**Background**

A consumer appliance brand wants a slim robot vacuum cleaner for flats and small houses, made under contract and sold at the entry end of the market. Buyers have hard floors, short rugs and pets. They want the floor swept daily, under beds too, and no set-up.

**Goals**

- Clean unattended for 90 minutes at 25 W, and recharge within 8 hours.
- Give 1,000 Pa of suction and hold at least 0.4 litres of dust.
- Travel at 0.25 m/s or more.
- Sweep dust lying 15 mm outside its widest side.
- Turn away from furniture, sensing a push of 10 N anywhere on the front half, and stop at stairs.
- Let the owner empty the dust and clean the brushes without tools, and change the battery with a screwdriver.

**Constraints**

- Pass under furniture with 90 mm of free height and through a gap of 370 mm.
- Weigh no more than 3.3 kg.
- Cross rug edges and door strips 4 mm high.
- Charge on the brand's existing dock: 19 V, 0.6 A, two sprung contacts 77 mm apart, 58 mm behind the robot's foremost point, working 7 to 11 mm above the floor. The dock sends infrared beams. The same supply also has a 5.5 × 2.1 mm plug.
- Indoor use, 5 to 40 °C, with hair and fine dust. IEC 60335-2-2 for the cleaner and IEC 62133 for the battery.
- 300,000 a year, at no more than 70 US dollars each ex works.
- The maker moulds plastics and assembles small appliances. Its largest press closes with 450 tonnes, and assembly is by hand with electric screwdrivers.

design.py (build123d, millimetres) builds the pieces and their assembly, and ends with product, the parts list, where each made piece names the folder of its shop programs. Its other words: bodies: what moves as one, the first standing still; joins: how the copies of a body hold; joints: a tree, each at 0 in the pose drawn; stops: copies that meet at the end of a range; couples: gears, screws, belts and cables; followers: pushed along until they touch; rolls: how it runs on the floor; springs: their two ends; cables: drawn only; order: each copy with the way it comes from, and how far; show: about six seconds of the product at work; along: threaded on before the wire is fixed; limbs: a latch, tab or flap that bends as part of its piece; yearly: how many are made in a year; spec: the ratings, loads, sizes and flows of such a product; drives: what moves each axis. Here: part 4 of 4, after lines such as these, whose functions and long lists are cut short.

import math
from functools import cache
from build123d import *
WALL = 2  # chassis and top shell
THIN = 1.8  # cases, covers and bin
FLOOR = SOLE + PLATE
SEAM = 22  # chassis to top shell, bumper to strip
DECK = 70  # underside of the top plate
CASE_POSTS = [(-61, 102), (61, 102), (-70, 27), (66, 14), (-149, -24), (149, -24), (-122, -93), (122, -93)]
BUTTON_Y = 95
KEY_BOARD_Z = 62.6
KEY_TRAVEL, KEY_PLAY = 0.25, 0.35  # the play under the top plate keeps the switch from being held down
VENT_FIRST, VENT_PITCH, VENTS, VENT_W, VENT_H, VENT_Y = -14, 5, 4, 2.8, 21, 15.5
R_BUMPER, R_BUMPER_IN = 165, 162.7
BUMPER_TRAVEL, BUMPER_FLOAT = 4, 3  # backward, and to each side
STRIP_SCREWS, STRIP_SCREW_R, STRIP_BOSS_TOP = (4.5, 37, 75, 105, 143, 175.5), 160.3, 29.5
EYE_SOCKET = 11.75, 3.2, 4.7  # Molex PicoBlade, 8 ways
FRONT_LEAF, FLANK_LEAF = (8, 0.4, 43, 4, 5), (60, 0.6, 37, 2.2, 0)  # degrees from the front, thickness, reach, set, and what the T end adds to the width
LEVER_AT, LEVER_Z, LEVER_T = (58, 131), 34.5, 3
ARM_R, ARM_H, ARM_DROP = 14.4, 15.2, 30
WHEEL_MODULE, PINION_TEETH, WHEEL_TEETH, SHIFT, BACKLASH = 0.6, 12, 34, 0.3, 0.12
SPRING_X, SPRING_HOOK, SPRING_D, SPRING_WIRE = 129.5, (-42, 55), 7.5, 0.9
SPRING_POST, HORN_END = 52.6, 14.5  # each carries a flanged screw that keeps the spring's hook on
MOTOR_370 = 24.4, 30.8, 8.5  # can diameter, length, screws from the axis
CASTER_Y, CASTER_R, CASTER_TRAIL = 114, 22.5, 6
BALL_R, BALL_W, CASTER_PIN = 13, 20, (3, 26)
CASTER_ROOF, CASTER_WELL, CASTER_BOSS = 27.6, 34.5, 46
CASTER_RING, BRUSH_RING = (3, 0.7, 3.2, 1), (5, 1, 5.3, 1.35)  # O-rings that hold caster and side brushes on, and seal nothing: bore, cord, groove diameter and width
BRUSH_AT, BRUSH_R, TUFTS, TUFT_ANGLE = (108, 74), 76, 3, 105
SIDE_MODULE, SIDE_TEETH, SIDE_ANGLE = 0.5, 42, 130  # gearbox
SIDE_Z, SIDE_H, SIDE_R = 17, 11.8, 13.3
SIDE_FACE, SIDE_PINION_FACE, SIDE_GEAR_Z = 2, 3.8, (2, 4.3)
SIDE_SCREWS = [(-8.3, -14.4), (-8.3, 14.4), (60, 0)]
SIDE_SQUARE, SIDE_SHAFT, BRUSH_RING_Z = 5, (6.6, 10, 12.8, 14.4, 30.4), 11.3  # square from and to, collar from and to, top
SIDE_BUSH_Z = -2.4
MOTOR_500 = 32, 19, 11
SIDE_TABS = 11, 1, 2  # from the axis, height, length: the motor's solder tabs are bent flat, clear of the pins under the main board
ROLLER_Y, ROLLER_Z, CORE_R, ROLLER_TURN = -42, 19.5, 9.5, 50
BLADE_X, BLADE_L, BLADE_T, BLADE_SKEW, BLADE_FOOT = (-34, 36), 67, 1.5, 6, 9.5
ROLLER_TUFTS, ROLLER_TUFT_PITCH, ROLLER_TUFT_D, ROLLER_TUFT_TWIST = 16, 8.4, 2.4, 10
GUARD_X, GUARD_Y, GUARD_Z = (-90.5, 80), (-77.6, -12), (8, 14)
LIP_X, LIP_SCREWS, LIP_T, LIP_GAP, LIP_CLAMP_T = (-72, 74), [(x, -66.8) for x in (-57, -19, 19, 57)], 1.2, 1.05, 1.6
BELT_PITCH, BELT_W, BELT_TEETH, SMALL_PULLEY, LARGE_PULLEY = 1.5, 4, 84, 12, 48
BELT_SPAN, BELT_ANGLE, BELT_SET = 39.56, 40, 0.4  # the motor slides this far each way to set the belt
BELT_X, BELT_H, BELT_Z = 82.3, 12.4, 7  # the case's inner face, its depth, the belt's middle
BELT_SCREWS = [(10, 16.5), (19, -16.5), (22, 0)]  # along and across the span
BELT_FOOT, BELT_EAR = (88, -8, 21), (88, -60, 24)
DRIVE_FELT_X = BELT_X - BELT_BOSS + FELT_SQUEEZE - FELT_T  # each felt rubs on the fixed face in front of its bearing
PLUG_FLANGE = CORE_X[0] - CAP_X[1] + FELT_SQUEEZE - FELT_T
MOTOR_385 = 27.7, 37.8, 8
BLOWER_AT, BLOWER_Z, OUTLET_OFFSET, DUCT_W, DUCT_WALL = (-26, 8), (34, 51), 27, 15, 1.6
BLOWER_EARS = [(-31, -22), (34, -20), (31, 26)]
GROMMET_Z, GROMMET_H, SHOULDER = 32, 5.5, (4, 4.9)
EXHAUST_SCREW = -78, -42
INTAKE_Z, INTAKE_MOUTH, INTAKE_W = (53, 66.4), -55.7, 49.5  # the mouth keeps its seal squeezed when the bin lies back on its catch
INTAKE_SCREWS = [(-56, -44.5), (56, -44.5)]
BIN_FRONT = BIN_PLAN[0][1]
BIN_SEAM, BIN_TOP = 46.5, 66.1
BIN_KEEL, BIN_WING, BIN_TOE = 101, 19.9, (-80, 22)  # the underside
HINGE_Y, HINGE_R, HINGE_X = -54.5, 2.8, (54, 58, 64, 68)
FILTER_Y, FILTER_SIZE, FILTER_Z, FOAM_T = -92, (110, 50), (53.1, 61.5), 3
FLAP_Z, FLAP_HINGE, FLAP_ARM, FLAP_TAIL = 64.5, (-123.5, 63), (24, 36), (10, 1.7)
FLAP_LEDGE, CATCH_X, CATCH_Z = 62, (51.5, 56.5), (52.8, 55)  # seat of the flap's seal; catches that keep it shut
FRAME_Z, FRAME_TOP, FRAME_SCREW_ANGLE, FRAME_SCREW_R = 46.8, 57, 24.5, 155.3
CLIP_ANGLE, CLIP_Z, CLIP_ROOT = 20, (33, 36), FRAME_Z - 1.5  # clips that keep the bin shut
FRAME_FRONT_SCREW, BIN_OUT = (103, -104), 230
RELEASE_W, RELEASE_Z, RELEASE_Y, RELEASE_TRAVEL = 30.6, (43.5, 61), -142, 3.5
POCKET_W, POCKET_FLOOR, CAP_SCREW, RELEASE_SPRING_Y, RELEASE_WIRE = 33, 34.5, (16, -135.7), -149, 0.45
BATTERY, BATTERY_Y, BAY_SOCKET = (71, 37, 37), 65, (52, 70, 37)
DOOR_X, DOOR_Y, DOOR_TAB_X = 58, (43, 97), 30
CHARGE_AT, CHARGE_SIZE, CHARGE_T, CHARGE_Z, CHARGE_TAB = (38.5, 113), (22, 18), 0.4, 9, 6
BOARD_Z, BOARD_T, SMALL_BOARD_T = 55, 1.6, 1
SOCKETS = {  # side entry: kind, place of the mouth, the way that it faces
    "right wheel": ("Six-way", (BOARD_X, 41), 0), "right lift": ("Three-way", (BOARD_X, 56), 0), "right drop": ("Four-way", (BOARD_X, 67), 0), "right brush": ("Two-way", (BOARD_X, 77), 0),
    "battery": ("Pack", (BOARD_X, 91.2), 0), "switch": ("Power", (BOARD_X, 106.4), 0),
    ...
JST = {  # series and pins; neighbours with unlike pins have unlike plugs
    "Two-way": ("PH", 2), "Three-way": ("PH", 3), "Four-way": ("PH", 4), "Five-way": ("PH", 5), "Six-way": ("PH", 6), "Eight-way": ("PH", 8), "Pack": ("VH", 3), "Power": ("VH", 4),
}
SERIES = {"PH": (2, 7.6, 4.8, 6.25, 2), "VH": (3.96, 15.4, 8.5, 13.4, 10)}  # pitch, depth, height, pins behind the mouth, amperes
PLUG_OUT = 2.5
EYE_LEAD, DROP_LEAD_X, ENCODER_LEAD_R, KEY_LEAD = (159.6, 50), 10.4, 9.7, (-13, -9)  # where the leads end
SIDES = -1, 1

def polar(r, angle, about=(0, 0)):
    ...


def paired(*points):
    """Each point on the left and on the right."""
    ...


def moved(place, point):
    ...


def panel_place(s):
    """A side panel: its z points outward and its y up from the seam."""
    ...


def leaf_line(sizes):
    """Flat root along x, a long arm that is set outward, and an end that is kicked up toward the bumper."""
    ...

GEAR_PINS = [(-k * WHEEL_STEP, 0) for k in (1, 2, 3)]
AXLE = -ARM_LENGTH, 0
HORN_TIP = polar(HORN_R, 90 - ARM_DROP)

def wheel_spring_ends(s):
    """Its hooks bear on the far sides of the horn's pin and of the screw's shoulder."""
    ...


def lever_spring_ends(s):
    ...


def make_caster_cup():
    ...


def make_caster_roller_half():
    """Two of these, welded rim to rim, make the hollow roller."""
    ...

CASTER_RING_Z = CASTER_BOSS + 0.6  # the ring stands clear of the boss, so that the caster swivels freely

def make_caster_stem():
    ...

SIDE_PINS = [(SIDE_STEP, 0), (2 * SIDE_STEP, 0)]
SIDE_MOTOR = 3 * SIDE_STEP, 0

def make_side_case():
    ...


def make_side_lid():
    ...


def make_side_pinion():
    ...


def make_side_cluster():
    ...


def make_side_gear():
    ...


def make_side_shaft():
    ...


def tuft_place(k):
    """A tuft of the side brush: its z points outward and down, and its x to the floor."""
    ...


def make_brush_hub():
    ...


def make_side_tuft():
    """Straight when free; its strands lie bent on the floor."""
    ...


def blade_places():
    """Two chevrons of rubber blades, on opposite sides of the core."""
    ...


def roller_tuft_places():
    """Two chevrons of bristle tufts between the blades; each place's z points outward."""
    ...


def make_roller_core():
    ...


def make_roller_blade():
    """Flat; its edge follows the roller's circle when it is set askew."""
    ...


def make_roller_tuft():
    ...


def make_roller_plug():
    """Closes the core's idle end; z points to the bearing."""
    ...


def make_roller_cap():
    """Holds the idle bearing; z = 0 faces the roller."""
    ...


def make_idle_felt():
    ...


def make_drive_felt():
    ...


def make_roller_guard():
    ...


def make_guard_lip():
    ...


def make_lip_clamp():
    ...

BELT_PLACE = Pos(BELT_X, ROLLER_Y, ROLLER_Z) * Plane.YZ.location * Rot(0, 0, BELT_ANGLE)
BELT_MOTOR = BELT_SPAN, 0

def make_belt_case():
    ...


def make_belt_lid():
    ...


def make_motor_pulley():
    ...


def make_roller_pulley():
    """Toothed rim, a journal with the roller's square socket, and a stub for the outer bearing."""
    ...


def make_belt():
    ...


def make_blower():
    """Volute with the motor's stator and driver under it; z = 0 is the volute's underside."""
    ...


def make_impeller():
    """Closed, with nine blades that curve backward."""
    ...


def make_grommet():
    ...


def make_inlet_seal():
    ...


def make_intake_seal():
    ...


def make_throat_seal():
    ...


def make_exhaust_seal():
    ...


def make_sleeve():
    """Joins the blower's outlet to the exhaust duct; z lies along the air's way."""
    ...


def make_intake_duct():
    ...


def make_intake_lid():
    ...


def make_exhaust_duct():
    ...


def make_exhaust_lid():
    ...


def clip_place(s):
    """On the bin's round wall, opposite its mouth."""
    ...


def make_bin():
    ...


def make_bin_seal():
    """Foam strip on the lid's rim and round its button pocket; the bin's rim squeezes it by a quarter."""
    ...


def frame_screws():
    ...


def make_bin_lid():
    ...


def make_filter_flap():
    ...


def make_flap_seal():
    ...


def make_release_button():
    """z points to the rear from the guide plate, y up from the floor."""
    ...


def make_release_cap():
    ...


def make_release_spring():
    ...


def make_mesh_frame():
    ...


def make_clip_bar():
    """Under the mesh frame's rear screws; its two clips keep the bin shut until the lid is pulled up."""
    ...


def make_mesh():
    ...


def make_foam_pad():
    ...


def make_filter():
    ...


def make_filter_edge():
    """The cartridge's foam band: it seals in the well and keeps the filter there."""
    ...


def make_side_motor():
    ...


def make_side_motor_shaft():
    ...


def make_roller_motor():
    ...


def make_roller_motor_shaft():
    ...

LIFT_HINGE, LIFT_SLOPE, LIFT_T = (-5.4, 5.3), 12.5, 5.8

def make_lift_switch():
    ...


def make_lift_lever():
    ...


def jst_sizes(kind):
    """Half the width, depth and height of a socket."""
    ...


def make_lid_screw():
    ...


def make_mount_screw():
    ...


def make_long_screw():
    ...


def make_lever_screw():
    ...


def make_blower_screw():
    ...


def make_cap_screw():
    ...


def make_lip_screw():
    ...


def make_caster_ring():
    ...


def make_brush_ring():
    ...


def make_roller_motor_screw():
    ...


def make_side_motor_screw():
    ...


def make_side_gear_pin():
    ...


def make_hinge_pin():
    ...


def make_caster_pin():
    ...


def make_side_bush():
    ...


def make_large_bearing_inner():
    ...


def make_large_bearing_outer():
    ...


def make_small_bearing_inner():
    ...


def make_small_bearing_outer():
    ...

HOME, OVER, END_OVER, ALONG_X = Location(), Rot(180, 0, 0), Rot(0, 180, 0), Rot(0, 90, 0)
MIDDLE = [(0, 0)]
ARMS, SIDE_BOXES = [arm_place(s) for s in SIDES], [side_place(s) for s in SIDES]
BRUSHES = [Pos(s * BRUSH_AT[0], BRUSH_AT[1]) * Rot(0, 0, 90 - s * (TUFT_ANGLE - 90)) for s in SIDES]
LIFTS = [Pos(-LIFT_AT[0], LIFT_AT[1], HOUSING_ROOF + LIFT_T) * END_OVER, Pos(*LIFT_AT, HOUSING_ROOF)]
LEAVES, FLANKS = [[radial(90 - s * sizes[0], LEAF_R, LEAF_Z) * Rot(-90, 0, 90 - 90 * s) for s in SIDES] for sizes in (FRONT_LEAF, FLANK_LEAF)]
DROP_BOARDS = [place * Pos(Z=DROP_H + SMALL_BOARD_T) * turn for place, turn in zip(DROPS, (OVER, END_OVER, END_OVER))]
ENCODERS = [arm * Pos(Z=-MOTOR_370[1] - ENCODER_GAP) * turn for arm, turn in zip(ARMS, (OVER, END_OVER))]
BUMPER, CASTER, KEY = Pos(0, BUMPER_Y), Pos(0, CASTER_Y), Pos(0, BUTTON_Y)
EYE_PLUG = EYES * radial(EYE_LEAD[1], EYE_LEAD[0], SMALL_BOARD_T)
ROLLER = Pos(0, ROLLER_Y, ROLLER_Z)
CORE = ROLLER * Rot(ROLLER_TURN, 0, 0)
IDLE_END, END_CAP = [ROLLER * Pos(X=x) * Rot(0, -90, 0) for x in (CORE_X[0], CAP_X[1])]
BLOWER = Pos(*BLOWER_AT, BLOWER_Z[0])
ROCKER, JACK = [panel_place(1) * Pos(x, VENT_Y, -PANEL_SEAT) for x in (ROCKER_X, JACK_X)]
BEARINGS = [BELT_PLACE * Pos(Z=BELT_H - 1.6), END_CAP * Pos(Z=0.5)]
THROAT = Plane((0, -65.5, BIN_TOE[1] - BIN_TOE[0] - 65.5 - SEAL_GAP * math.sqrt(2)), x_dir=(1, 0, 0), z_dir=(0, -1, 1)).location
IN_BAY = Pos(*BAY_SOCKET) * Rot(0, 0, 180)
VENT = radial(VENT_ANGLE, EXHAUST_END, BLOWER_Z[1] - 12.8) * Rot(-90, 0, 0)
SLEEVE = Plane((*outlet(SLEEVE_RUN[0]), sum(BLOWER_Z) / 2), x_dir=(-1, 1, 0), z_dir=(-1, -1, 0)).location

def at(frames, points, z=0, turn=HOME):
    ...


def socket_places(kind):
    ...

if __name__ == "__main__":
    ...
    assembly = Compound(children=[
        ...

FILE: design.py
        *[arm * Pos(HORN_TIP[0], s * HORN_TIP[1], HORN_END) * make_lever_screw() for s, arm in zip(SIDES, ARMS)],  # Horn screw
        *[Pos(s * SPRING_X, SPRING_HOOK[0], SPRING_POST + SHOULDER[1]) * make_blower_screw() for s in SIDES],  # Spring screw
        *[place * make_lift_switch() for place in LIFTS],  # Lift switch
        *[place * make_lift_lever() for place in LIFTS],  # Lift lever

        CASTER * make_caster_cup(),  # Caster cup-1
        CASTER * make_caster_stem(),  # Caster stem-1
        CASTER * Pos(Z=CASTER_RING_Z) * make_caster_ring(),  # Caster ring-1
        *[CASTER * Pos(0, -CASTER_TRAIL, BALL_R) * Rot(0, s * 90, 0) * make_caster_roller_half() for s in SIDES],  # Caster roller half
        CASTER * Pos(-CASTER_PIN[1] / 2, -CASTER_TRAIL, BALL_R) * ALONG_X * make_caster_pin(),  # Caster pin-1

        *[place * make_side_case() for place in SIDE_BOXES],  # Side case
        *[place * make_side_lid() for place in at(SIDE_BOXES, MIDDLE, SIDE_H)],  # Side lid
        *[place * make_long_screw() for place in at(SIDE_BOXES, SIDE_SCREWS, SIDE_H + THIN)],  # Side case screw
        *[place * make_side_motor() for place in at(SIDE_BOXES, [SIDE_MOTOR], SIDE_H + THIN, OVER)],  # Side motor
        *[place * make_side_motor_shaft() for place in at(SIDE_BOXES, [SIDE_MOTOR], SIDE_H + THIN, OVER)],  # Side motor shaft
        *[place * make_side_motor_screw() for place in at(SIDE_BOXES, [(SIDE_MOTOR[0], s * MOTOR_500[2]) for s in SIDES], SIDE_H, OVER)],  # Side motor screw
        *[place * make_side_pinion() for place in at(SIDE_BOXES, [SIDE_MOTOR], SIDE_H - 0.9, OVER)],  # Side pinion
        *[place * make_side_gear_pin() for place in at(SIDE_BOXES, SIDE_PINS)],  # Side gear pin
        *[box * Pos(*point, z + SIDE_FACE + SIDE_PINION_FACE) * OVER * make_side_cluster() for box in SIDE_BOXES for point, z in zip(SIDE_PINS, SIDE_GEAR_Z)],  # Side cluster
        *[place * make_side_gear() for place in at(SIDE_BOXES, MIDDLE, SIDE_GEAR_Z[0] - 0.2)],  # Side gear
        *[place * make_side_bush() for place in at(SIDE_BOXES, MIDDLE, SIDE_BUSH_Z)],  # Side bush
        *[place * make_side_shaft() for place in BRUSHES],  # Side shaft
        *[place * make_brush_ring() for place in at(BRUSHES, MIDDLE, BRUSH_RING_Z)],  # Brush ring
        *[place * make_brush_hub() for place in BRUSHES],  # Brush hub
        *[place * tuft_place(k) * make_side_tuft() for place in BRUSHES for k in range(TUFTS)],  # Side tuft

        CORE * make_roller_core(),  # Roller core-1
        *[CORE * place * Rot(90, 0, 0) * Pos(Z=-BLADE_T / 2) * make_roller_blade() for place in blade_places()],  # Roller blade
        *[CORE * place * make_roller_tuft() for place in roller_tuft_places()],  # Roller tuft
        IDLE_END * make_roller_plug(),  # Roller plug-1
        IDLE_END * Pos(Z=PLUG_FLANGE) * make_idle_felt(),  # Idle felt-1
        ROLLER * Pos(X=DRIVE_FELT_X) * ALONG_X * make_drive_felt(),  # Drive felt-1
        END_CAP * make_roller_cap(),  # Roller cap-1
        *[place * make_small_bearing_inner() for place in BEARINGS],  # Small bearing inner
        *[place * make_small_bearing_outer() for place in BEARINGS],  # Small bearing outer
        HOME * make_roller_guard(),  # Roller guard-1
        HOME * make_guard_lip(),  # Guard lip-1
        HOME * make_lip_clamp(),  # Lip clamp-1
        *[place * make_lip_screw() for place in at([HOME], LIP_SCREWS, GUARD_Z[0] - LIP_GAP - LIP_CLAMP_T, OVER)],  # Lip screw
        BELT_PLACE * make_belt_case(),  # Belt case-1
        BELT_PLACE * Pos(Z=BELT_H) * make_belt_lid(),  # Belt lid-1
        *[place * make_lid_screw() for place in at([BELT_PLACE], BELT_SCREWS, BELT_H + THIN)],  # Belt lid screw
        Pos(*BELT_FOOT) * Pos(Z=-WALL) * OVER * make_mount_screw(),  # Belt foot screw-1
        Pos(*BELT_EAR) * Pos(Z=2.4) * make_mount_screw(),  # Belt ear screw-1
        BELT_PLACE * Pos(Z=-1) * make_large_bearing_inner(),  # Large bearing inner-1
        BELT_PLACE * Pos(Z=-1) * make_large_bearing_outer(),  # Large bearing outer-1
        BELT_PLACE * make_roller_pulley(),  # Roller pulley-1
        BELT_PLACE * Pos(Z=BELT_Z) * make_belt(),  # Belt-1
        BELT_PLACE * Pos(*BELT_MOTOR, BELT_Z - BELT_W / 2 - 1.4) * make_motor_pulley(),  # Motor pulley-1
        BELT_PLACE * Pos(*BELT_MOTOR) * make_roller_motor(),  # Roller motor-1
        BELT_PLACE * Pos(*BELT_MOTOR) * make_roller_motor_shaft(),  # Roller motor shaft-1
        *[place * make_roller_motor_screw() for place in at([BELT_PLACE], [(BELT_SPAN, s * MOTOR_385[2]) for s in SIDES], WALL)],  # Roller motor screw

        BLOWER * make_blower(),  # Blower-1
        BLOWER * make_impeller(),  # Impeller-1
        *[place * make_grommet() for place in at([Pos(*BLOWER_AT)], BLOWER_EARS, GROMMET_Z)],  # Grommet
        *[place * make_blower_screw() for place in at([Pos(*BLOWER_AT)], BLOWER_EARS, GROMMET_Z + SHOULDER[1])],  # Blower screw
        Pos(*BLOWER_AT, BLOWER_Z[1]) * make_inlet_seal(),  # Inlet seal-1
        HOME * make_intake_duct(),  # Intake duct-1
        HOME * make_intake_lid(),  # Intake lid-1
        *[place * make_mount_screw() for place in at([HOME], INTAKE_SCREWS, INTAKE_Z[0] + WALL)],  # Intake screw
        Pos(0, INTAKE_MOUTH, INTAKE_Z[0] + 7.75) * Rot(90, 0, 0) * make_intake_seal(),  # Intake seal-1
        THROAT * make_throat_seal(),  # Throat seal-1
        SLEEVE * make_sleeve(),  # Sleeve-1
        HOME * make_exhaust_duct(),  # Exhaust duct-1
        HOME * make_exhaust_lid(),  # Exhaust lid-1
        VENT * make_exhaust_seal(),  # Exhaust seal-1
        Pos(*EXHAUST_SCREW, BLOWER_Z[1]) * make_mount_screw(),  # Exhaust screw-1

        HOME * make_bin(),  # Bin-1
        HOME * make_bin_lid(),  # Bin lid-1
        HOME * make_bin_seal(),  # Bin seal-1
        Pos(Z=FLAP_LEDGE) * make_flap_seal(),  # Flap seal-1
        *[Pos(x, HINGE_Y, BIN_SEAM) * ALONG_X * make_hinge_pin() for x in (-HINGE_X[3], HINGE_X[0])],  # Hinge pin
        HOME * make_mesh_frame(),  # Mesh frame-1
        Pos(0, FILTER_Y, FRAME_Z + 1.5) * make_mesh(),  # Mesh-1
        HOME * make_clip_bar(),  # Clip bar-1
        *[Pos(*point, z) * OVER * make_lid_screw() for point, z in zip(frame_screws(), (CLIP_ROOT, CLIP_ROOT, FRAME_Z, FRAME_Z))],  # Frame screw
        Pos(0, FILTER_Y, FILTER_Z[0] - FOAM_T) * make_foam_pad(),  # Foam pad-1
        Pos(0, FILTER_Y, FILTER_Z[0]) * make_filter(),  # Filter-1
        Pos(0, FILTER_Y, FILTER_Z[0] + 0.3) * make_filter_edge(),  # Filter edge-1
        HOME * make_filter_flap(),  # Filter flap-1
        Pos(Y=RELEASE_Y) * Rot(90, 0, 0) * make_release_button(),  # Release button-1
        Pos(0, RELEASE_SPRING_Y, POCKET_FLOOR) * make_release_spring(),  # Release spring-1
        HOME * make_release_cap(),  # Release cap-1
        *[place * make_cap_screw() for place in at([HOME], paired(CAP_SCREW), BIN_TOP)],  # Cap screw
    ])


UPWARD, DOWNWARD, FORWARD, REARWARD, RIGHTWARD, LEFTWARD = [0, 0, 1], [0, 0, -1], [0, 1, 0], [0, -1, 0], [1, 0, 0], [-1, 0, 0]
HANDS = list(zip((1, 2), SIDES, ("left", "right")))  # copy's number, sign of x, name
BLACK, GLOSS, ORANGE, SILVER, WHITE, SMOKED = "#18181a plastic", "#26262a gloss plastic", "#f08a1c plastic", "#a9adb3 plastic", "white plastic", "clear smoked #35353c"
POM = "acetal (POM)"
PAIRS = -2, 2  # where two pairs of wires leave a four-way plug


def copies(name, last, first=1):
    return [f"{name}-{n}" for n in range(first, last + 1)]


def share(name, n, each=1):
    """The copies of the left (1) or right (2) side."""
    return copies(name, n * each, (n - 1) * each + 1)


def made(material, finish, *names, **more):
    return {name: {"folder": name.lower().replace(" ", "_"), "material": material, "finish": finish, **more} for name in names}


def bought(what, *names, **more):
    return {name: {"bought": what, **more} for name in names}


def motor(name, what, grams, size, thread, pitch):
    holes = [{"male": False, "d": thread, "pitch": pitch, "from": [0, s * size[2], 0], "to": [0, s * size[2], -3.8]} for s in SIDES]
    return {**bought(what, name, material="steel", finish="zinc steel", grams=grams, threads=holes), **bought(what, f"{name} shaft", material="steel", finish="steel")}


def cuts_thread(d, length, plain=0):
    return {"material": "steel", "finish": "zinc steel", "threads": [{"male": True, "d": d, "pitch": -0.45 * d, "from": [0, 0, -plain], "to": [0, 0, -length]}]}


def hinge(name, on, point, axis, **more):
    return {"name": name, "type": "hinge", "on": on, "moves": name, "at": list(point), "axis": axis, **more}


def slide(name, on, point, axis, travel, **more):
    return {"name": name, "type": "slide", "on": on, "moves": name, "at": list(point), "axis": axis, "range": [0, travel], **more}


def put(what, way=None, travel=30, **more):
    return {"put": [what] if isinstance(what, str) else what, **({"from": way, "travel": travel} if way else {}), **more}


def group(name, *steps):
    return {"group": name, "steps": list(steps)}


def way_of(place, local=(0, 0, 1)):
    return [b - a for a, b in zip(moved(place, (0, 0, 0)), moved(place, local))]


def back(way):
    return [-v for v in way]


pieces = {
    **made("PC-ABS V0", BLACK, "Chassis", "Battery door"),
    **made("PC-ABS V0", GLOSS, "Top shell"),
    **made("ABS", BLACK, "Bumper strip", "Left wheel housing", "Right wheel housing", "Left wheel arm", "Right wheel arm", "Wheel hub",
           "Side case", "Belt case", "Belt lid", "Lip clamp", "Release cap", "Release button", "Eye shroud", "Encoder hub"),
    **made("ABS", GLOSS, "Bumper", "Exhaust panel", "Switch panel"),
    **made("ABS", "chrome", "Bezel"),
    **made("ABS", ORANGE, "Roller guard", "Roller core", "Brush hub"),
    **made("ABS", SILVER, "Intake duct", "Intake lid", "Exhaust duct", "Exhaust lid"),
    **made("PC", "#5fb4e6 translucent plastic", "Start button"),
    **made("PC", "#0c0c0e gloss plastic", "Bumper window", "Drop lens"),
    **made("PC", SMOKED, "Bin", "Bin lid", "Filter flap"),
    **made("PP", "#2a8fd0 plastic", "Mesh frame"),
    **made("PP", SMOKED, "Clip bar"),
    **made(POM, WHITE, "Wheel pinion", "Wheel cluster", "Axle gear", "Side pinion", "Side cluster", "Side gear", "Motor pulley", "Roller pulley"),
    **made(POM, BLACK, "Arm lid", "Side lid", "Left bump lever", "Right bump lever", "Caster cup", "Caster roller half", "Roller cap"),
    **made(POM, ORANGE, "Roller plug"),
    **made("TPE", "black rubber", "Tyre", "Guard lip"),
    **made("rubber", "black rubber", "Sleeve", "Roller blade"),
    **made("foam", "black foam", "Inlet seal", "Intake seal", "Throat seal", "Exhaust seal", "Flap seal", "Foam pad", "Glass tape"),
    **made("felt", "grey felt", "Idle felt", "Drive felt"),
    **made("PET", WHITE, "Label"),
    **made("stainless spring steel 301", "stainless steel", "Leaf spring", "Flank spring", flexible=True),
    **made("brass C260", "nickel", "Charging pad", set=True),
    **made("cold-heading steel C10C", "nickel", "Wheel axle", "Side shaft", "Caster stem"),
    **made("spring steel", "blackened steel", "Wheel spring", "Lever spring", "Release spring"),
    **made("FR4", "black", "Main board"),
    **made("FR4", "green", "Key board", "Encoder board", "Drop board", "Eye board"),
    **bought("toughened glass disc 286 x 3, pierced and edge-ground", "Glass", material="glass", finish="#4a4b52 gloss paint"),
    **bought("lithium-ion pack 4 x 18650, 14.4 V 3200 mAh, with protection board and thermistor", "Battery", material="plastic", finish="#2b62b8 plastic", grams=200),
    **motor("Wheel motor", "brushed DC motor 370, 12 V, 6000 rpm, knurled shaft with a tail", 50, MOTOR_370, 3, 0.5),
    **motor("Side motor", "brushed DC motor 500, 12 V, 6000 rpm, knurled shaft", 42, MOTOR_500, 2, 0.4),
    **motor("Roller motor", "brushed DC motor 385, 12 V, 6500 rpm, knurled shaft", 75, MOTOR_385, 2.5, 0.45),
    **bought("brushless blower motor 14.4 V 12 W with driver, volute and impeller, 1000 Pa", "Blower", material="plastic", finish=BLACK, grams=90),
    **bought("brushless blower motor 14.4 V 12 W with driver, volute and impeller, 1000 Pa", "Impeller", material="plastic", finish=WHITE, grams=20),
    **bought("encoder ring magnet 14 x 5 x 2.5, 6 poles", "Encoder magnet", material="ferrite", finish="black", grams=1.3),
    **bought("self-adhesive soft foam strip 1.5 x 1.5, 650 long", "Bin seal", material="foam", finish="grey foam"),
    **bought("timing belt 1.5 mm pitch, 4 wide, endless, 126 long, 84 teeth", "Belt", material="rubber", finish="black rubber", flexible=True),
    **bought("nylon bristle tuft, 65 long", "Side tuft", material="nylon bristles", finish=BLACK, flexible=True),
    **bought("nylon bristle tuft, 12 long", "Roller tuft", material="nylon bristles", finish=BLACK, flexible=True),
    **bought("nylon filter mesh 110 x 50", "Mesh", material="fabric", finish="white fabric"),
    **bought("pleated filter cartridge 110 x 50 with foam edge", "Filter", material="paper", finish="white paper", grams=11),
    **bought("pleated filter cartridge 110 x 50 with foam edge", "Filter edge", material="foam", finish="black foam"),
    **bought("lever microswitch 12.8 x 5.8, 1 A", "Lift switch", material="pbt", finish=BLACK, grams=0.5),
    **bought("lever microswitch 12.8 x 5.8, 1 A", "Lift lever", material="stainless steel 301", finish="stainless steel", grams=0.1),
    **bought("rectangular rocker switch 15 x 10.5, cut-out 13.5 x 8.5, 1-pole, 6 A", "Rocker housing", "Rocker", material="pa66", finish=BLACK),
    **bought("tactile switch 6 x 6 x 4.3, surface mount, 1.6 N", "Tact switch", "Tact button", material="pa6", finish=BLACK),
    **bought("slotted infrared light gate, 4 mm gap", "Light gate", material="plastic", finish=BLACK),
    **bought("rubber grommet 9 x 5.5, bore 4, groove 6 x 1.5", "Grommet", material="rubber", finish="black rubber"),
    **bought("JACK 5.5x2.1", "Jack"),
    **bought("panel nut M8 x 1", "Jack nut", material="brass", finish="nickel", threads=[{"male": False, "d": 8, "pitch": 1, "from": [0, 0, 0], "to": [0, 0, 2]}]),
    **{f"{kind} {half}": {"bought": f"JST {series} {half}, {count} ways, {SERIES[series][-1]} A", "material": "pa66", "finish": WHITE} for kind, (series, count) in JST.items() for half in ("socket", "plug")},
    **bought("panel receptacle for JST VH, 3 ways, 10 A", "Battery socket", material="pa66", finish=WHITE),
    **bought("JST VH plug, 3 ways, 10 A", "Battery plug", material="pa66", finish=WHITE),
    **{f"Eye {half}": {"bought": f"Molex PicoBlade {half}, 8 ways, 1 A", "material": "pa66", "finish": WHITE} for half in ("socket", "plug")},
    **bought("sintered bronze bush 5 x 8 x 4", "Axle bush", "Side bush", material="sintered bronze", finish="bronze", grams=0.8),
    **bought("BEARING 6800", "Large bearing inner", "Large bearing outer"),  # all three ball bearings are sealed on both sides (2RS)
    **bought("BEARING 684", "Small bearing inner", "Small bearing outer"),
    **bought("ISO2338 2x16", "Wheel gear pin"),
    **bought("ISO2338 2x12", "Side gear pin"),
    **bought("knurled hinge pin 2 x 14", "Hinge pin", material="stainless steel 304", finish="stainless steel"),
    **bought("ISO2338 3x26", "Caster pin"),
    **bought(f"ORING {CASTER_RING[0]}x{CASTER_RING[1]}", "Caster ring"),
    **bought(f"ORING {BRUSH_RING[0]}x{BRUSH_RING[1]}", "Brush ring"),
    **bought("ISO7045 M3x5", "Wheel motor screw"),  # all motor screws have a dry nylon locking patch, since liquid thread lock cracks ABS
    **bought("ISO7045 M2.5x5", "Roller motor screw"),
    **bought("ISO7045 M2x4", "Side motor screw"),
    **bought("TAPPING 3x10", "Case screw"),
    **bought("TAPPING 2.6x12", "Side case screw"),
    **bought("TAPPING 2.6x8", "Door screw", "Board screw", "Housing screw", "Belt foot screw", "Belt ear screw", "Intake screw", "Exhaust screw"),
    **bought("TAPPING 2.2x9.5", "Arm screw", "Belt lid screw", "Frame screw"),
    **bought("TAPPING 2.2x6.5", "Key board screw", "Drop sensor screw", "Strip screw"),
    **bought("flanged tapping screw 2.2 x 6.5", "Lever screw", "Horn screw", **cuts_thread(2.2, 6.5)),
    **bought("flanged tapping screw 2.6 x 12, shoulder 4 x 4.9", "Blower screw", "Spring screw", **cuts_thread(2.6, 12, SHOULDER[1])),
    **bought("countersunk tapping screw 2.2 x 6.5", "Cap screw", **cuts_thread(2.2, 6.5)),
    **bought("countersunk tapping screw 2.2 x 8", "Lip screw", **cuts_thread(2.2, 8)),
}

BLADES, BRISTLES = copies("Roller blade", 4), copies("Roller tuft", 2 * ROLLER_TUFTS)
CONNECTORS = [(f"{kind} socket-{n}", f"{kind} plug-{n}", place) for kind in JST for n, place in enumerate(socket_places(kind), 1)]
bodies = {
    "body": ["Chassis-1"],
    "bumper": ["Bumper-1", "Bumper window-1", "Eye board-1", "Eye shroud-1", "Eye socket-1", "Eye plug-1", "Bumper strip-1", *copies("Strip screw", len(STRIP_SCREWS))],
    "start": ["Start button-1", "Tact button-1"],
    "rocker": ["Rocker-1"],
    "caster": ["Caster cup-1", "Caster stem-1", "Caster ring-1", "Caster pin-1"],
    "caster roller": copies("Caster roller half", 2),
    "roller": ["Roller core-1", *BLADES, *BRISTLES, "Roller plug-1", "Idle felt-1", "Drive felt-1", "Roller pulley-1", "Large bearing inner-1", *copies("Small bearing inner", 2)],
    "roller rotor": ["Roller motor shaft-1", "Motor pulley-1"],
    "blower": ["Impeller-1"],
    "bin": ["Bin-1", *copies("Hinge pin", 2)],
    "bin lid": ["Bin lid-1", "Bin seal-1", "Flap seal-1", "Mesh frame-1", "Mesh-1", "Clip bar-1", *copies("Frame screw", 4), "Foam pad-1", "Filter-1", "Filter edge-1", "Release cap-1", *copies("Cap screw", 2), "Release spring-1"],
    "filter flap": ["Filter flap-1"],
    "release": ["Release button-1"],
}
joins = [
    *[[a, b, "glue"] for a, b in (("Glass tape-1", "Top shell-1"), ("Glass-1", "Glass tape-1"), ("Bezel-1", "Top shell-1"), ("Label-1", "Chassis-1"), ("Inlet seal-1", "Blower-1"),
                                  ("Intake seal-1", "Intake duct-1"), ("Throat seal-1", "Chassis-1"), ("Exhaust seal-1", "Exhaust duct-1"), ("Battery socket-1", "Chassis-1"), ("Eye board-1", "Bumper window-1"),
                                  ("Eye shroud-1", "Eye board-1"), ("Bin seal-1", "Bin lid-1"), ("Flap seal-1", "Bin lid-1"), *[(blade, "Roller core-1") for blade in BLADES])],
    *[[a, b, "weld"] for a, b in (("Bumper window-1", "Bumper-1"), ("Intake lid-1", "Intake duct-1"), ("Exhaust lid-1", "Exhaust duct-1"), ("Mesh-1", "Mesh frame-1"), copies("Caster roller half", 2))],  # by ultrasound
    *[[a, "Main board-1", "solder"] for a in (*copies("Light gate", 2), *[fixed for fixed, _, _ in CONNECTORS])],
    ["Tact switch-1", "Key board-1", "solder"], ["Eye socket-1", "Eye board-1", "solder"],
    *[[free, fixed, "press"] for fixed, free, _ in CONNECTORS], ["Battery plug-1", "Battery socket-1", "press"], ["Eye plug-1", "Eye socket-1", "press"],  # plugs hold by their friction locks
    *[[a, "Roller core-1", "press"] for a in (*BRISTLES, "Roller plug-1", "Drive felt-1")],  # each tuft is driven in with an anchor wire
    *[[a, b, "press"] for a, b in (("Filter edge-1", "Bin lid-1"), ("Caster ring-1", "Caster stem-1"), ("Caster stem-1", "Caster cup-1"), ("Caster pin-1", "Caster cup-1"), ("Idle felt-1", "Roller plug-1"),
                                   ("Small bearing inner-1", "Roller pulley-1"), ("Small bearing outer-1", "Belt lid-1"), ("Small bearing inner-2", "Roller plug-1"), ("Small bearing outer-2", "Roller cap-1"),
                                   ("Large bearing inner-1", "Roller pulley-1"), ("Large bearing outer-1", "Belt case-1"), ("Motor pulley-1", "Roller motor shaft-1"),
                                   ("Sleeve-1", "Blower-1"), ("Sleeve-1", "Exhaust duct-1"), ("Hinge pin-1", "Bin-1"), ("Hinge pin-2", "Bin-1"))],
    *[[a, b, "snap"] for a, b in (("Rocker housing-1", "Switch panel-1"), ("Roller guard-1", "Chassis-1"), *[(a, "Blower-1") for a in copies("Grommet", 3)])],
    *[[a, "Chassis-1", "stake"] for a in copies("Charging pad", 2)],  # their tabs are folded over
]
CLIPS_IN, CATCHES_OUT = {"left clip": 8, "right clip": 8}, {"left catch": 3.6, "right catch": 3.6}
limbs = [{"name": name, "of": "Clip bar-1", "box": [[*[v + k * 8 for v in moved(clip_place(s), (0, 0))[:2]], z] for k, z in ((-1, CLIP_Z[0] - 1), (1, CLIP_ROOT - 0.1))],
          "at": list(moved(clip_place(s), (0, -3, CLIP_ROOT))), "axis": way_of(clip_place(s), (-1, 0, 0)), "range": [0, angle]} for s, (name, angle) in zip(SIDES, CLIPS_IN.items())]
limbs += [{"name": name, "of": "Filter flap-1", "box": [[s * sum(CATCH_X) / 2 + k * 3, BIN_FRONT + k * 1.5, z] for k, z in ((-1, CATCH_Z[0] - 1), (1, FLAP_Z - 0.1))],
           "at": [s * sum(CATCH_X) / 2, BIN_FRONT + 0.6, FLAP_Z], "axis": RIGHTWARD, "range": [0, angle]} for s, (name, angle) in zip(SIDES, CATCHES_OUT.items())]
joints = [
    slide("bumper", "body", (0, R_BUMPER, SEAM), REARWARD, BUMPER_TRAVEL),  # it also floats 3 to each side; after 2 the lever on the struck side alone opens its gate
    slide("start", "body", (0, BUTTON_Y, DECK), DOWNWARD, KEY_TRAVEL),
    hinge("rocker", "body", moved(ROCKER, (0, 0, 0.75)), way_of(ROCKER, (0, 1, 0)), range=[0, 22], holds_by=["Rocker-1", "Rocker housing-1"]),
    hinge("caster", "body", (0, CASTER_Y, CASTER_WELL), UPWARD),
    hinge("caster roller", "caster", (0, CASTER_Y - CASTER_TRAIL, BALL_R), LEFTWARD),
    hinge("roller", "body", (0, ROLLER_Y, ROLLER_Z), LEFTWARD),
    hinge("roller rotor", "body", moved(BELT_PLACE, BELT_MOTOR), LEFTWARD),
    hinge("blower", "body", (*BLOWER_AT, BLOWER_Z[0]), UPWARD),
    slide("bin", "body", (0, FILTER_Y, BIN_WING), REARWARD, BIN_OUT, comes_out=True, after={"release": RELEASE_TRAVEL}),
    hinge("bin lid", "bin", (0, HINGE_Y, BIN_SEAM), LEFTWARD, range=[0, 180], holds_by=["Clip bar-1", "Bin-1"], after={"release": RELEASE_TRAVEL, "bin": BIN_OUT, **CLIPS_IN}),
    hinge("filter flap", "bin lid", (0, *FLAP_HINGE), RIGHTWARD, range=[0, 90], holds_by=["Filter flap-1", "Bin lid-1"], after={"release": RELEASE_TRAVEL, "bin": BIN_OUT, **CATCHES_OUT}),
    slide("release", "bin lid", (0, RELEASE_Y, RELEASE_Z[0]), DOWNWARD, RELEASE_TRAVEL),
]
stops = [
    *[{"joint": "bumper", "at": end, "between": ["Bumper strip-1", "Chassis-1"]} for end in (0, BUMPER_TRAVEL)],
    {"joint": "release", "at": 0, "between": ["Release button-1", "Release cap-1"]},
    {"joint": "release", "at": RELEASE_TRAVEL, "between": ["Release button-1", "Bin lid-1"]},
    {"joint": "filter flap", "at": 90, "between": ["Filter flap-1", "Bin lid-1"]},
]
couples = [{"follows": "roller rotor", "drive": "roller", "between": ["Motor pulley-1", "Roller pulley-1"], "belt": "Belt-1"}]
followers = []
springs = [{"copy": "Release spring-1", "from": ["bin lid", [0, RELEASE_SPRING_Y, POCKET_FLOOR]], "to": ["release", [0, RELEASE_SPRING_Y, RELEASE_Z[0]]]}]
drives = [
    {"joint": "roller", "by": ["Roller motor-1", "Roller motor shaft-1"], "rated": 0.03, "peak": 0.13, "speed": 8400},
    {"joint": "blower", "by": ["Blower-1", "Impeller-1"], "rated": 0.004, "peak": 0.01, "speed": 99000},
]
bench = []  # units that are built before they go into the chassis

for n, s, hand in HANDS:
    arm, box, outboard, inboard = ARMS[n - 1], SIDE_BOXES[n - 1], [s, 0, 0], [-s, 0, 0]
    case, housing, lever = [f"{hand.title()} {name}-1" for name in ("wheel arm", "wheel housing", "bump lever")]
    pins_in_arm, pins_in_box, bushes = share("Wheel gear pin", n, 3), share("Side gear pin", n, 2), share("Axle bush", n, 2)
    clusters, side_clusters, tufts = share("Wheel cluster", n, 3), share("Side cluster", n, 2), share("Side tuft", n, TUFTS)

    # From the output back to the motor: body, its gear, its axis
    wheel_train = [(f"{hand} wheel", f"Axle gear-{n}", AXLE), *[(f"{hand} wheel gear {k + 1}", clusters[k], GEAR_PINS[k]) for k in (2, 1, 0)], (f"{hand} wheel rotor", f"Wheel pinion-{n}", (0, 0))]
    brush_train = [(f"{hand} brush", f"Side gear-{n}", (0, 0)), *[(f"{hand} brush gear {k + 1}", side_clusters[k], SIDE_PINS[k]) for k in (0, 1)], (f"{hand} brush rotor", f"Side pinion-{n}", SIDE_MOTOR)]
    bodies[f"{hand} arm"] = [case, f"Arm lid-{n}", *share("Arm screw", n, 4), f"Wheel motor-{n}", *share("Wheel motor screw", n, 2), f"Encoder board-{n}", *pins_in_arm, *bushes, f"Horn screw-{n}"]
    joints.append(hinge(f"{hand} arm", "body", moved(arm, (0, 0)), RIGHTWARD, range=[0, ARM_DROP], lifted=True))
    for train, on, frame, axis, count in ((wheel_train, f"{hand} arm", arm, LEFTWARD, WHEEL_TEETH), (brush_train, "body", box, [0, 0, s], SIDE_TEETH)):
        bodies.update({body: [wheel] for body, wheel, _ in train})
        joints += [hinge(body, on, moved(frame, point), axis) for body, _, point in train]
        couples += [{"follows": b[0], "drive": a[0], "ratio": -count / PINION_TEETH, "between": [b[1], a[1]]} for a, b in zip(train, train[1:])]
    bodies[f"{hand} wheel"] += [f"Wheel axle-{n}", f"Wheel hub-{n}", f"Tyre-{n}"]
    bodies[f"{hand} wheel rotor"] += [f"Wheel motor shaft-{n}", f"Encoder hub-{n}", f"Encoder magnet-{n}"]
    bodies[f"{hand} brush"] += [f"Side shaft-{n}", f"Brush ring-{n}", f"Brush hub-{n}", *tufts]
    bodies[f"{hand} brush rotor"] += [f"Side motor shaft-{n}"]
    bodies.update({f"{hand} lift lever": [f"Lift lever-{n}"], f"{hand} bump lever": [lever]})
    joints += [hinge(f"{hand} lift lever", "body", moved(LIFTS[n - 1], (*LIFT_HINGE, LIFT_T / 2)), [0, 0, -s], range=[0, 10.5]),
               hinge(f"{hand} bump lever", "body", (s * LEVER_AT[0], LEVER_AT[1], LEVER_Z), [0, 0, -s], range=[0, 13])]
    followers += [{"joint": f"{hand} lift lever", "between": [f"Lift lever-{n}", case], "toward": -1}, {"joint": f"{hand} bump lever", "between": [lever, "Bumper-1"], "toward": -1}]
    stops += [{"joint": f"{hand} arm", "at": 0, "between": [case, housing]}, {"joint": f"{hand} arm", "at": ARM_DROP, "between": [case, "Chassis-1"]},
              {"joint": f"{hand} bump lever", "at": 0, "between": [lever, "Chassis-1"]}]
    springs += [{"copy": f"{name}-{n}", "from": [body, list(a)], "to": ["body", list(b)]}
                for name, body, (a, b) in (("Wheel spring", f"{hand} arm", wheel_spring_ends(s)), ("Lever spring", f"{hand} bump lever", lever_spring_ends(s)),
                                           *[(name, "bumper", [moved(places[n - 1], (x, 0, z)) for x, z in leaf_line(sizes)[::-3]])
                                             for name, places, sizes in (("Leaf spring", LEAVES, FRONT_LEAF), ("Flank spring", FLANKS, FLANK_LEAF))])]
    drives += [{"joint": f"{hand} wheel", "by": [f"Wheel motor-{n}", f"Wheel motor shaft-{n}"], "rated": 0.1, "peak": 0.45, "speed": 510},
               {"joint": f"{hand} brush", "by": [f"Side motor-{n}", f"Side motor shaft-{n}"], "rated": 0.04, "peak": 0.2, "speed": 780}]
    joins += [[f"{a}-{n}", f"{b}-{n}", "press"] for a, b in (("Wheel pinion", "Wheel motor shaft"), ("Encoder hub", "Wheel motor shaft"), ("Axle gear", "Wheel axle"), ("Wheel hub", "Wheel axle"), ("Tyre", "Wheel hub"),
                                                             ("Side pinion", "Side motor shaft"), ("Side gear", "Side shaft"), ("Side bush", "Side case"), ("Brush ring", "Side shaft"), ("Brush hub", "Brush ring"))]
    joins += [[a, b, "press"] for parts, b in (([*pins_in_arm, *bushes], case), (pins_in_box, f"Side case-{n}")) for a in parts]
    joins += [[f"Lift switch-{n}", housing, "glue"], *[[tuft, f"Brush hub-{n}", "glue"] for tuft in tufts]]  # the switch sits on two pegs, locked with a dab of glue
    joins += [[f"Encoder board-{n}", f"Wheel motor-{n}", "solder"], [f"Encoder magnet-{n}", f"Encoder hub-{n}", "glue"]]
    bench += [
        group(f"{hand} tyre", put(f"Wheel hub-{n}"), put(f"Tyre-{n}", outboard)),
        group(f"{hand} magnet", put(f"Encoder hub-{n}"), put(f"Encoder magnet-{n}", outboard)),
        group(f"{hand} wheel arm", put(case), put(bushes[0], inboard), put([bushes[1], *pins_in_arm], outboard), put([f"Wheel motor-{n}", f"Wheel motor shaft-{n}"], inboard, 50), put(share("Wheel motor screw", n, 2), outboard),
              put(f"Wheel pinion-{n}", outboard), put(f"Encoder board-{n}", inboard), put(f"@{hand} magnet", inboard), put(f"Wheel axle-{n}", outboard, 40), *[put(wheel, outboard) for wheel in clusters],
              put(f"Axle gear-{n}", outboard), put(f"Arm lid-{n}", outboard), put([*share("Arm screw", n, 4), f"Horn screw-{n}"], outboard), put(f"@{hand} tyre", inboard, 50)),
        group(f"{hand} side motor", put(f"Side lid-{n}"), put([f"Side motor-{n}", f"Side motor shaft-{n}"], UPWARD), put(share("Side motor screw", n, 2), DOWNWARD), put(f"Side pinion-{n}", DOWNWARD)),
        group(f"{hand} side gears", put(f"Side case-{n}"), put(f"Side bush-{n}", DOWNWARD), put(pins_in_box, UPWARD), put(f"Side shaft-{n}", DOWNWARD), put(f"Brush ring-{n}", DOWNWARD),
              put(f"Side gear-{n}", UPWARD), *[put(wheel, UPWARD) for wheel in side_clusters]),
        group(f"{hand} side brush", put(f"Brush hub-{n}"), *[put(tuft, way_of(BRUSHES[n - 1] * tuft_place(k))) for k, tuft in enumerate(tufts)]),
    ]

order = [
    *bench,
    group("caster roller", put("Caster roller half-1"), put("Caster roller half-2", RIGHTWARD)),
    group("caster", put("Caster cup-1"), put("Caster stem-1", DOWNWARD, 50), put("@caster roller", DOWNWARD), put("Caster pin-1", RIGHTWARD, 45), put("Caster ring-1", UPWARD)),
    group("belt lid", put("Belt lid-1"), put(["Small bearing inner-1", "Small bearing outer-1"], LEFTWARD)),
    # The endless belt is slipped over both pulleys, then the motor is slid back to set it
    group("belt drive", put("Belt case-1"), put(["Large bearing inner-1", "Large bearing outer-1"], RIGHTWARD), put(["Roller motor-1", "Roller motor shaft-1"], LEFTWARD), put(copies("Roller motor screw", 2), RIGHTWARD),
          put("Motor pulley-1", RIGHTWARD), put("Roller pulley-1", RIGHTWARD), put("Belt-1", in_place="wound"), put("@belt lid", RIGHTWARD), put(copies("Belt lid screw", 3), RIGHTWARD)),

    group("exhaust", put("Exhaust duct-1"), put("Exhaust lid-1", UPWARD), put("Exhaust seal-1", way_of(VENT))),
    group("blower", put(["Blower-1", "Impeller-1"]), put(copies("Grommet", 3), DOWNWARD), put("Inlet seal-1", UPWARD), put("Sleeve-1", way_of(SLEEVE)), put("@exhaust", way_of(SLEEVE))),
    group("intake", put("Intake duct-1"), put("Intake lid-1", UPWARD), put("Intake seal-1", REARWARD)),
    group("switch panel", put("Switch panel-1"), put(["Rocker housing-1", "Rocker-1"], way_of(ROCKER)), put("Jack-1", way_of(JACK)), put("Jack nut-1", back(way_of(JACK)))),
    group("main board", put("Main board-1"), put([fixed for fixed, _, _ in CONNECTORS], UPWARD), put(copies("Light gate", 2), DOWNWARD)),
    group("key board", put("Key board-1"), put(["Tact switch-1", "Tact button-1"], UPWARD)),
    group("top", put("Top shell-1"), put("Bezel-1", UPWARD), put("Glass tape-1", UPWARD), put("Glass-1", UPWARD), put("Start button-1", DOWNWARD, 60), put("@key board", DOWNWARD, 60), put(copies("Key board screw", 2), DOWNWARD, 60)),
    group("eye board", put("Eye board-1"), put("Eye socket-1", DOWNWARD)),
    group("window", put("Bumper window-1"), put("@eye board", DOWNWARD), put("Eye shroud-1", DOWNWARD)),
    group("bumper", put("Bumper-1"), put("@window", FORWARD, 150), put("Eye plug-1", DOWNWARD, 8)),  # it is plugged in while it lies 100 in front of the body; the slack then goes back inside
    group("roller cap", put("Roller cap-1"), put(["Small bearing inner-2", "Small bearing outer-2"], RIGHTWARD)),
    group("roller", put("Roller core-1"), *[put(tuft, way_of(CORE * place)) for tuft, place in zip(BRISTLES + BLADES, roller_tuft_places() + blade_places())],
          put("Roller plug-1", LEFTWARD), put("Idle felt-1", LEFTWARD), put("Drive felt-1", RIGHTWARD), put("@roller cap", LEFTWARD)),
    group("guard", put("Roller guard-1"), put("Guard lip-1", DOWNWARD), put("Lip clamp-1", DOWNWARD), put(copies("Lip screw", len(LIP_SCREWS)), DOWNWARD)),
    group("mesh", put("Mesh frame-1"), put("Mesh-1", UPWARD)),
    group("bin lid", put("Bin lid-1"), put("@mesh", DOWNWARD), put("Clip bar-1", DOWNWARD), put(copies("Frame screw", 4), DOWNWARD), put("Foam pad-1", UPWARD), put(["Filter-1", "Filter edge-1"], UPWARD),
          put("Bin seal-1", DOWNWARD), put("Flap seal-1", UPWARD), put("Filter flap-1", UPWARD), put("Release spring-1", UPWARD, 40), put("Release button-1", UPWARD, 40), put("Release cap-1", UPWARD), put(copies("Cap screw", 2), UPWARD)),
    group("bin", put("Bin-1"), put("@bin lid", UPWARD, 40), put("Hinge pin-1", LEFTWARD, 80), put("Hinge pin-2", RIGHTWARD, 80)),
    put("Chassis-1"), put("Label-1", DOWNWARD), put(copies("Charging pad", 2), DOWNWARD), put("Throat seal-1", way_of(THROAT), 50),
    put(copies("Drop lens", 6), UPWARD, 60), *[put(copies(name, 3), UPWARD, 60) for name in ("Drop board", "Drop sensor screw")],
    put("Battery socket-1", UPWARD),
    *[put(f"@{hand} {unit}", UPWARD, 70) for unit in ("side gears", "side motor", "wheel arm") for _, _, hand in HANDS],
    put(copies("Side case screw", 6), UPWARD, 60),
    put(copies("Spring screw", 2), UPWARD), put(copies("Wheel spring", 2), UPWARD),  # hooked on in the open; the arms are held in their cradles until the housings are on
    put(["Left wheel housing-1", "Right wheel housing-1"], UPWARD, 50), put(copies("Housing screw", 6), UPWARD, 50),
    *[put([f"Lift switch-{n}", f"Lift lever-{n}"], UPWARD) for n in (1, 2)],
    put("@belt drive", UPWARD, 70), put("Belt ear screw-1", UPWARD, 60), put("Belt foot screw-1", DOWNWARD),
    put("@blower", UPWARD, 60), put([*copies("Blower screw", 3), "Exhaust screw-1"], UPWARD, 50), put("@intake", UPWARD), put(copies("Intake screw", 2), UPWARD),
    put(["Left bump lever-1", "Right bump lever-1"], UPWARD, 40), put(copies("Lever screw", 2), UPWARD, 40), put(copies("Lever spring", 2), UPWARD), put([*copies("Leaf spring", 2), *copies("Flank spring", 2)], UPWARD, 40),
    put("Exhaust panel-1", UPWARD, 50), put("@switch panel", UPWARD, 50),
    put("@main board", UPWARD), put(copies("Board screw", 3), UPWARD),
    *[put(free, way_of(place, (1, 0, 0)), 6) for _, free, place in CONNECTORS],  # the top shell stands on edge beside the chassis while its lead is plugged in
    put("@bin", REARWARD, 140), put("@top", UPWARD, 60), put(copies("Case screw", len(CASE_POSTS)), DOWNWARD, 70),
    put("@bumper", FORWARD, 180), put("Bumper strip-1", DOWNWARD), put(copies("Strip screw", len(STRIP_SCREWS)), DOWNWARD),
    put("Battery plug-1", LEFTWARD, 6), put("Battery-1", DOWNWARD, 50), put("Battery door-1", path=[[0, 2.5, 0], [0, 0, -30]], turn={"at": [0, DOOR_Y[0], FLOOR], "axis": LEFTWARD, "angle": 8}), put(copies("Door screw", 2), DOWNWARD),
    put("@roller", path=[[-5, 0, 0], [0, 0, -45]]),
    put("@guard", path=[[0, -2.5, 0], [0, 0, -30]], turn={"at": [0, GUARD_Y[1], FLOOR], "axis": RIGHTWARD, "angle": 15}),
    *[put(f"@{hand} side brush", DOWNWARD) for _, _, hand in HANDS], put("@caster", DOWNWARD, 50),
]


def cable(d, colour, points, first, last, body="body"):
    """A smooth run that starts and ends in these directions; its end is on that body."""
    line = [Vector(point) for point in points]
    ways = [Vector(first), *[(b - a).normalized() * (c - b).length + (c - b).normalized() * (b - a).length for a, b, c in zip(line, line[1:], line[2:])], Vector(last)]
    return {"d": d, "finish": f"{colour} plastic", "through": [[body if point is line[-1] else "body", list(point), list(along.normalized())] for point, along in zip(line, ways)]}


def lead(name, d, colour, points, end, way, body="body", s=1, pin=0):
    """A cable from the named plug on the main board, through points that are given for the right side."""
    kind, mouth, facing = SOCKETS[name]
    start = *polar(pin, facing + 90, polar(PLUG_OUT, facing, mouth)), BOARD_Z + BOARD_T + jst_sizes(kind)[2] / 2
    return cable(d, colour, [start, *[(s * x, y, z) for x, y, z in points], end], polar(1, facing), (s * way[0], *way[1:]), body)


def twin(name, points, ends, way, s=1, pins=SIDES, d=1.2):
    """A red and a black wire side by side, each to its own terminal, or from a four-way plug a white and a grey twisted pair."""
    colours = ("white", "grey") if pins == PAIRS else ("red", "black")
    return [lead(name, d, colour, [tuple(v + 0.4 * side for v in point) for point in points], end, way, s=s, pin=pin) for colour, side, end, pin in zip(colours, SIDES, ends, pins)]


# Supply rails
#   14.4 V, 1.7 A, 4.1 A with all drives stalled: battery, 10 A plugs, 20 AWG wires, 5 A fuse, 6 A rocker switch; it feeds all motors, chopped to 12 V for the brushed ones, and the rocker cuts them all
#   19 V, 0.6 A: dock pads or jack, to a charger chip that needs neither battery nor processor; it gives 16.8 V and 0.5 A on the battery's side of the rocker, and reads the pack's thermistor
#   5 V, 0.3 A: step-down converter; buzzer and 3.3 V regulator
#   3.3 V, 0.25 A: processor, encoders, light gates, drop sensors, eye board and button lamps
# Loads and their leads
#   wheel motors, 0.15 A, limited to 0.64 A: one DRV8871 each; they share the wheel leads with the encoders
#   side motors, 0.1 A, and roller motor, 0.45 A, 2 A stalled: one MOSFET and shunt each; brush and roller leads, the left brush's crossed so that both sweep inward
#   blower, 0.7 A: its own driver; supply, speed input and tacho in the blower lead
#   lift switches, drop sensors, eye board and start button: processor inputs; each has its own lead
BATTERY_SLACK = [(42.5, 69, 35), (42, 67, 24), (46, 62, 16.5), (50, 54, 19), (50, 51, 31), (45, 52.5, 39)]  # the pack comes out of its bay before it is unplugged
BUTTON_SLACK = [(99.5, 85.5, 60.5), (103, 78, 64), (97, 70.5, 66.5), (80, 67, 67.3), (0, 60, 67.3), (-32, 60, 67.3), (-41, 68, 67.3), (-32, 76, 67.3), (0, 74, 67.3), (28, 71, 67.3), (36, 79, 67.3), (27, 86, 67)]
BUMPER_SLACK = [(101, 103, 60), (110, 93, 62), (119, 77, 60), (124, 64, 54), (122, 60, 44), (118, 68, 37.5), (113, 82, 39), (108, 94, 46), (108, 103, 50.5), (111.5, 111, 48), (109, 117.5, 40.5), (104.5, 123.5, 41)]
cables = [
    lead("battery", 3.4, "red", [(103, 90, 60), (113, 83, 56.5), (113, 72, 51), (102, 67.5, 46), (82, 70, 42)], moved(IN_BAY, (-SERIES["VH"][1], 0, 4)), LEFTWARD),
    *[cable(1.6, colour, [moved(IN_BAY, (PLUG_OUT, SERIES["VH"][0] * k, 4)), *[(x + 0.9 * k, y - 0.9 * k, z + 0.9 * k) for x, y, z in BATTERY_SLACK], (BATTERY[0] / 2, 54 - 1.6 * k, 41)], LEFTWARD, LEFTWARD)
      for k, colour in ((-1, "black"), (0, "white"), (1, "red"))],  # ways 1 to 3: ground, thermistor, plus
    *twin("switch", [(102, 99.5, 62), (118, 80, 66), (126, 45, 67.5), (127, -40, 66), (126, -63, 61.5), (124, -71, 51)], [moved(ROCKER, (x, 1.4, -15)) for x in (0, 5)], DOWNWARD, pins=(-5.94, -1.98), d=1.6),
    *twin("switch", [(103, 105, 62), (121, 82, 66), (129, 45, 67.5), (134, -35, 66), (134, -56, 61.5), (132.3, -62.5, 51)], [moved(JACK, (x, 3, -11.5)) for x in (-1.2, 1.2)], DOWNWARD, pins=(1.98, 5.94)),
    lead("pads", 1.2, "red", [(22, 144, 56.5), (26, 144, 45), (36, 135, 28), (45, 122, 16)], (CHARGE_AT[0] + CHARGE_SIZE[0] / 2 - 1, CHARGE_AT[1], FLOOR + 1), [0.2, -1, -0.1], pin=-1),
    lead("pads", 1.2, "black", [(-17.5, 143.7, 56), (-8, 144.5, 46), (8, 143.5, 40), (26, 138, 30), (42, 124, 17)], (1 - CHARGE_AT[0] - CHARGE_SIZE[0] / 2, CHARGE_AT[1], FLOOR + 1), [0.3, -1, -0.1], s=-1, pin=1),
    *twin("button", BUTTON_SLACK, [moved(KEY, (KEY_LEAD[0] + x, KEY_LEAD[1], KEY_BOARD_Z + BOARD_T + 1)) for x in PAIRS], LEFTWARD, -1, (-3, 1), 1.6),
    lead("bumper", 2.4, "white", BUMPER_SLACK, moved(EYE_PLUG, (0, 0, EYE_SOCKET[2] + 1.5)), UPWARD, "bumper", -1),
    lead("blower", 2.4, "black", [(15, 19.5, 56), (17, 13, 45), (14, 9, 33), (4, 8, 27.5)], (BLOWER_AT[0] + 16, BLOWER_AT[1], 27), LEFTWARD),
    *twin("roller", [(32.5, 16, 58), (29, 4, 54), (29, -7, 49)], [moved(BELT_PLACE, (BELT_SPAN + s * 9, 0, -MOTOR_385[1] - 3)) for s in SIDES], RIGHTWARD),
    *twin("front drop", [(-15.7, 144, 57), (-14.5, 147, 50), (-12, 148, 36)], [moved(DROP_BOARDS[1], (DROP_LEAD_X + x, 0, 0)) for x in SIDES], DOWNWARD, 1, PAIRS, 1.6),
]
for n, s, hand in HANDS:
    cables += [
        lead(f"{hand} wheel", 2.4, "black", [(98.5, 38.3, 60), (101.5, 29, 61.5), (96, 18, 61), (85, 15, 58), (77.5, 22, 51.5), (80, 31, 45)], moved(ENCODERS[n - 1], (0, ENCODER_LEAD_R, SMALL_BOARD_T)), RIGHTWARD, f"{hand} arm", s),
        *twin(f"{hand} lift", [(100, 53.5, 60.5), (105, 45, 64), (105.5, 22, 65.8), (106, 15, 60.4)], [moved(LIFTS[n - 1], (x, -5, LIFT_T / 2)) for x in (-5.08, 0)], FORWARD, s, (-2, 0)),
        *twin(f"{hand} drop", [(101, 66.5, 59.5), (114, 61, 62.5), (130, 48, 65.3), (141, 37, 65.3), (145, 30, 56), (146, 27, 43), (150.3, 26.5, 31)],
              [moved(DROP_BOARDS[4 - 2 * n], (DROP_LEAD_X + x, 0, 0)) for x in SIDES], DOWNWARD, s, PAIRS, 1.6),
        *twin(f"{hand} brush", [(99, 79, 58), (103, 87, 54.5), (98, 99, 51.5)],
              [moved(SIDE_BOXES[n - 1], (SIDE_MOTOR[0] + s * k * (SIDE_TABS[0] + SIDE_TABS[2] / 2), 0, SIDE_H + THIN + MOTOR_500[1] + SIDE_TABS[1])) for k in SIDES], LEFTWARD, s),
    ]

product = {
    "name": "Round robot vacuum cleaner",
    "yearly": 300000,
    "pieces": pieces, "bodies": bodies, "joins": joins, "joints": joints, "limbs": limbs, "stops": stops, "couples": couples, "followers": followers, "springs": springs, "drives": drives, "cables": cables, "order": order,
    "rolls": {"along": FORWARD, "wheels": [["left wheel", "Tyre-1"], ["right wheel", "Tyre-2"], ["caster roller", *copies("Caster roller half", 2)]]},
    "show": [
        {"move": {"start": KEY_TRAVEL}, "seconds": 0.3},
        {"light": True, "move": {"start": 0}, "seconds": 0.3},
        {"move": {"roll": 400, "left brush": 1440, "right brush": 1440, "roller": 5400, "blower": 18000}, "seconds": 2.4, "steady": True},
        {"move": {"bumper": BUMPER_TRAVEL}, "seconds": 0.3},
        {"move": {"bumper": 0, "roll": 250, "caster": 180, "left brush": 2160, "right brush": 2160, "roller": 8100, "blower": 27000}, "seconds": 1.2, "steady": True},
        {"move": {"release": RELEASE_TRAVEL}, "seconds": 0.3},
        {"move": {"bin": 160}, "seconds": 1},
        {"move": CLIPS_IN, "seconds": 0.1},
        {"move": {"bin lid": 100}, "seconds": 0.7},
    ],
    "spec": {"size": [330, 330, 78], "grams": 2900, "volts": 14.4, "watts": 25, "run_hours": 1.5,
             "flows": [{"of": "air", "bar": 0.01, "in": [0, -56, FLOOR], "out": list(moved(panel_place(-1), (VENT_FIRST + VENT_PITCH, VENT_Y, -2))), "bore": VENT_W - 0.3}]},
}
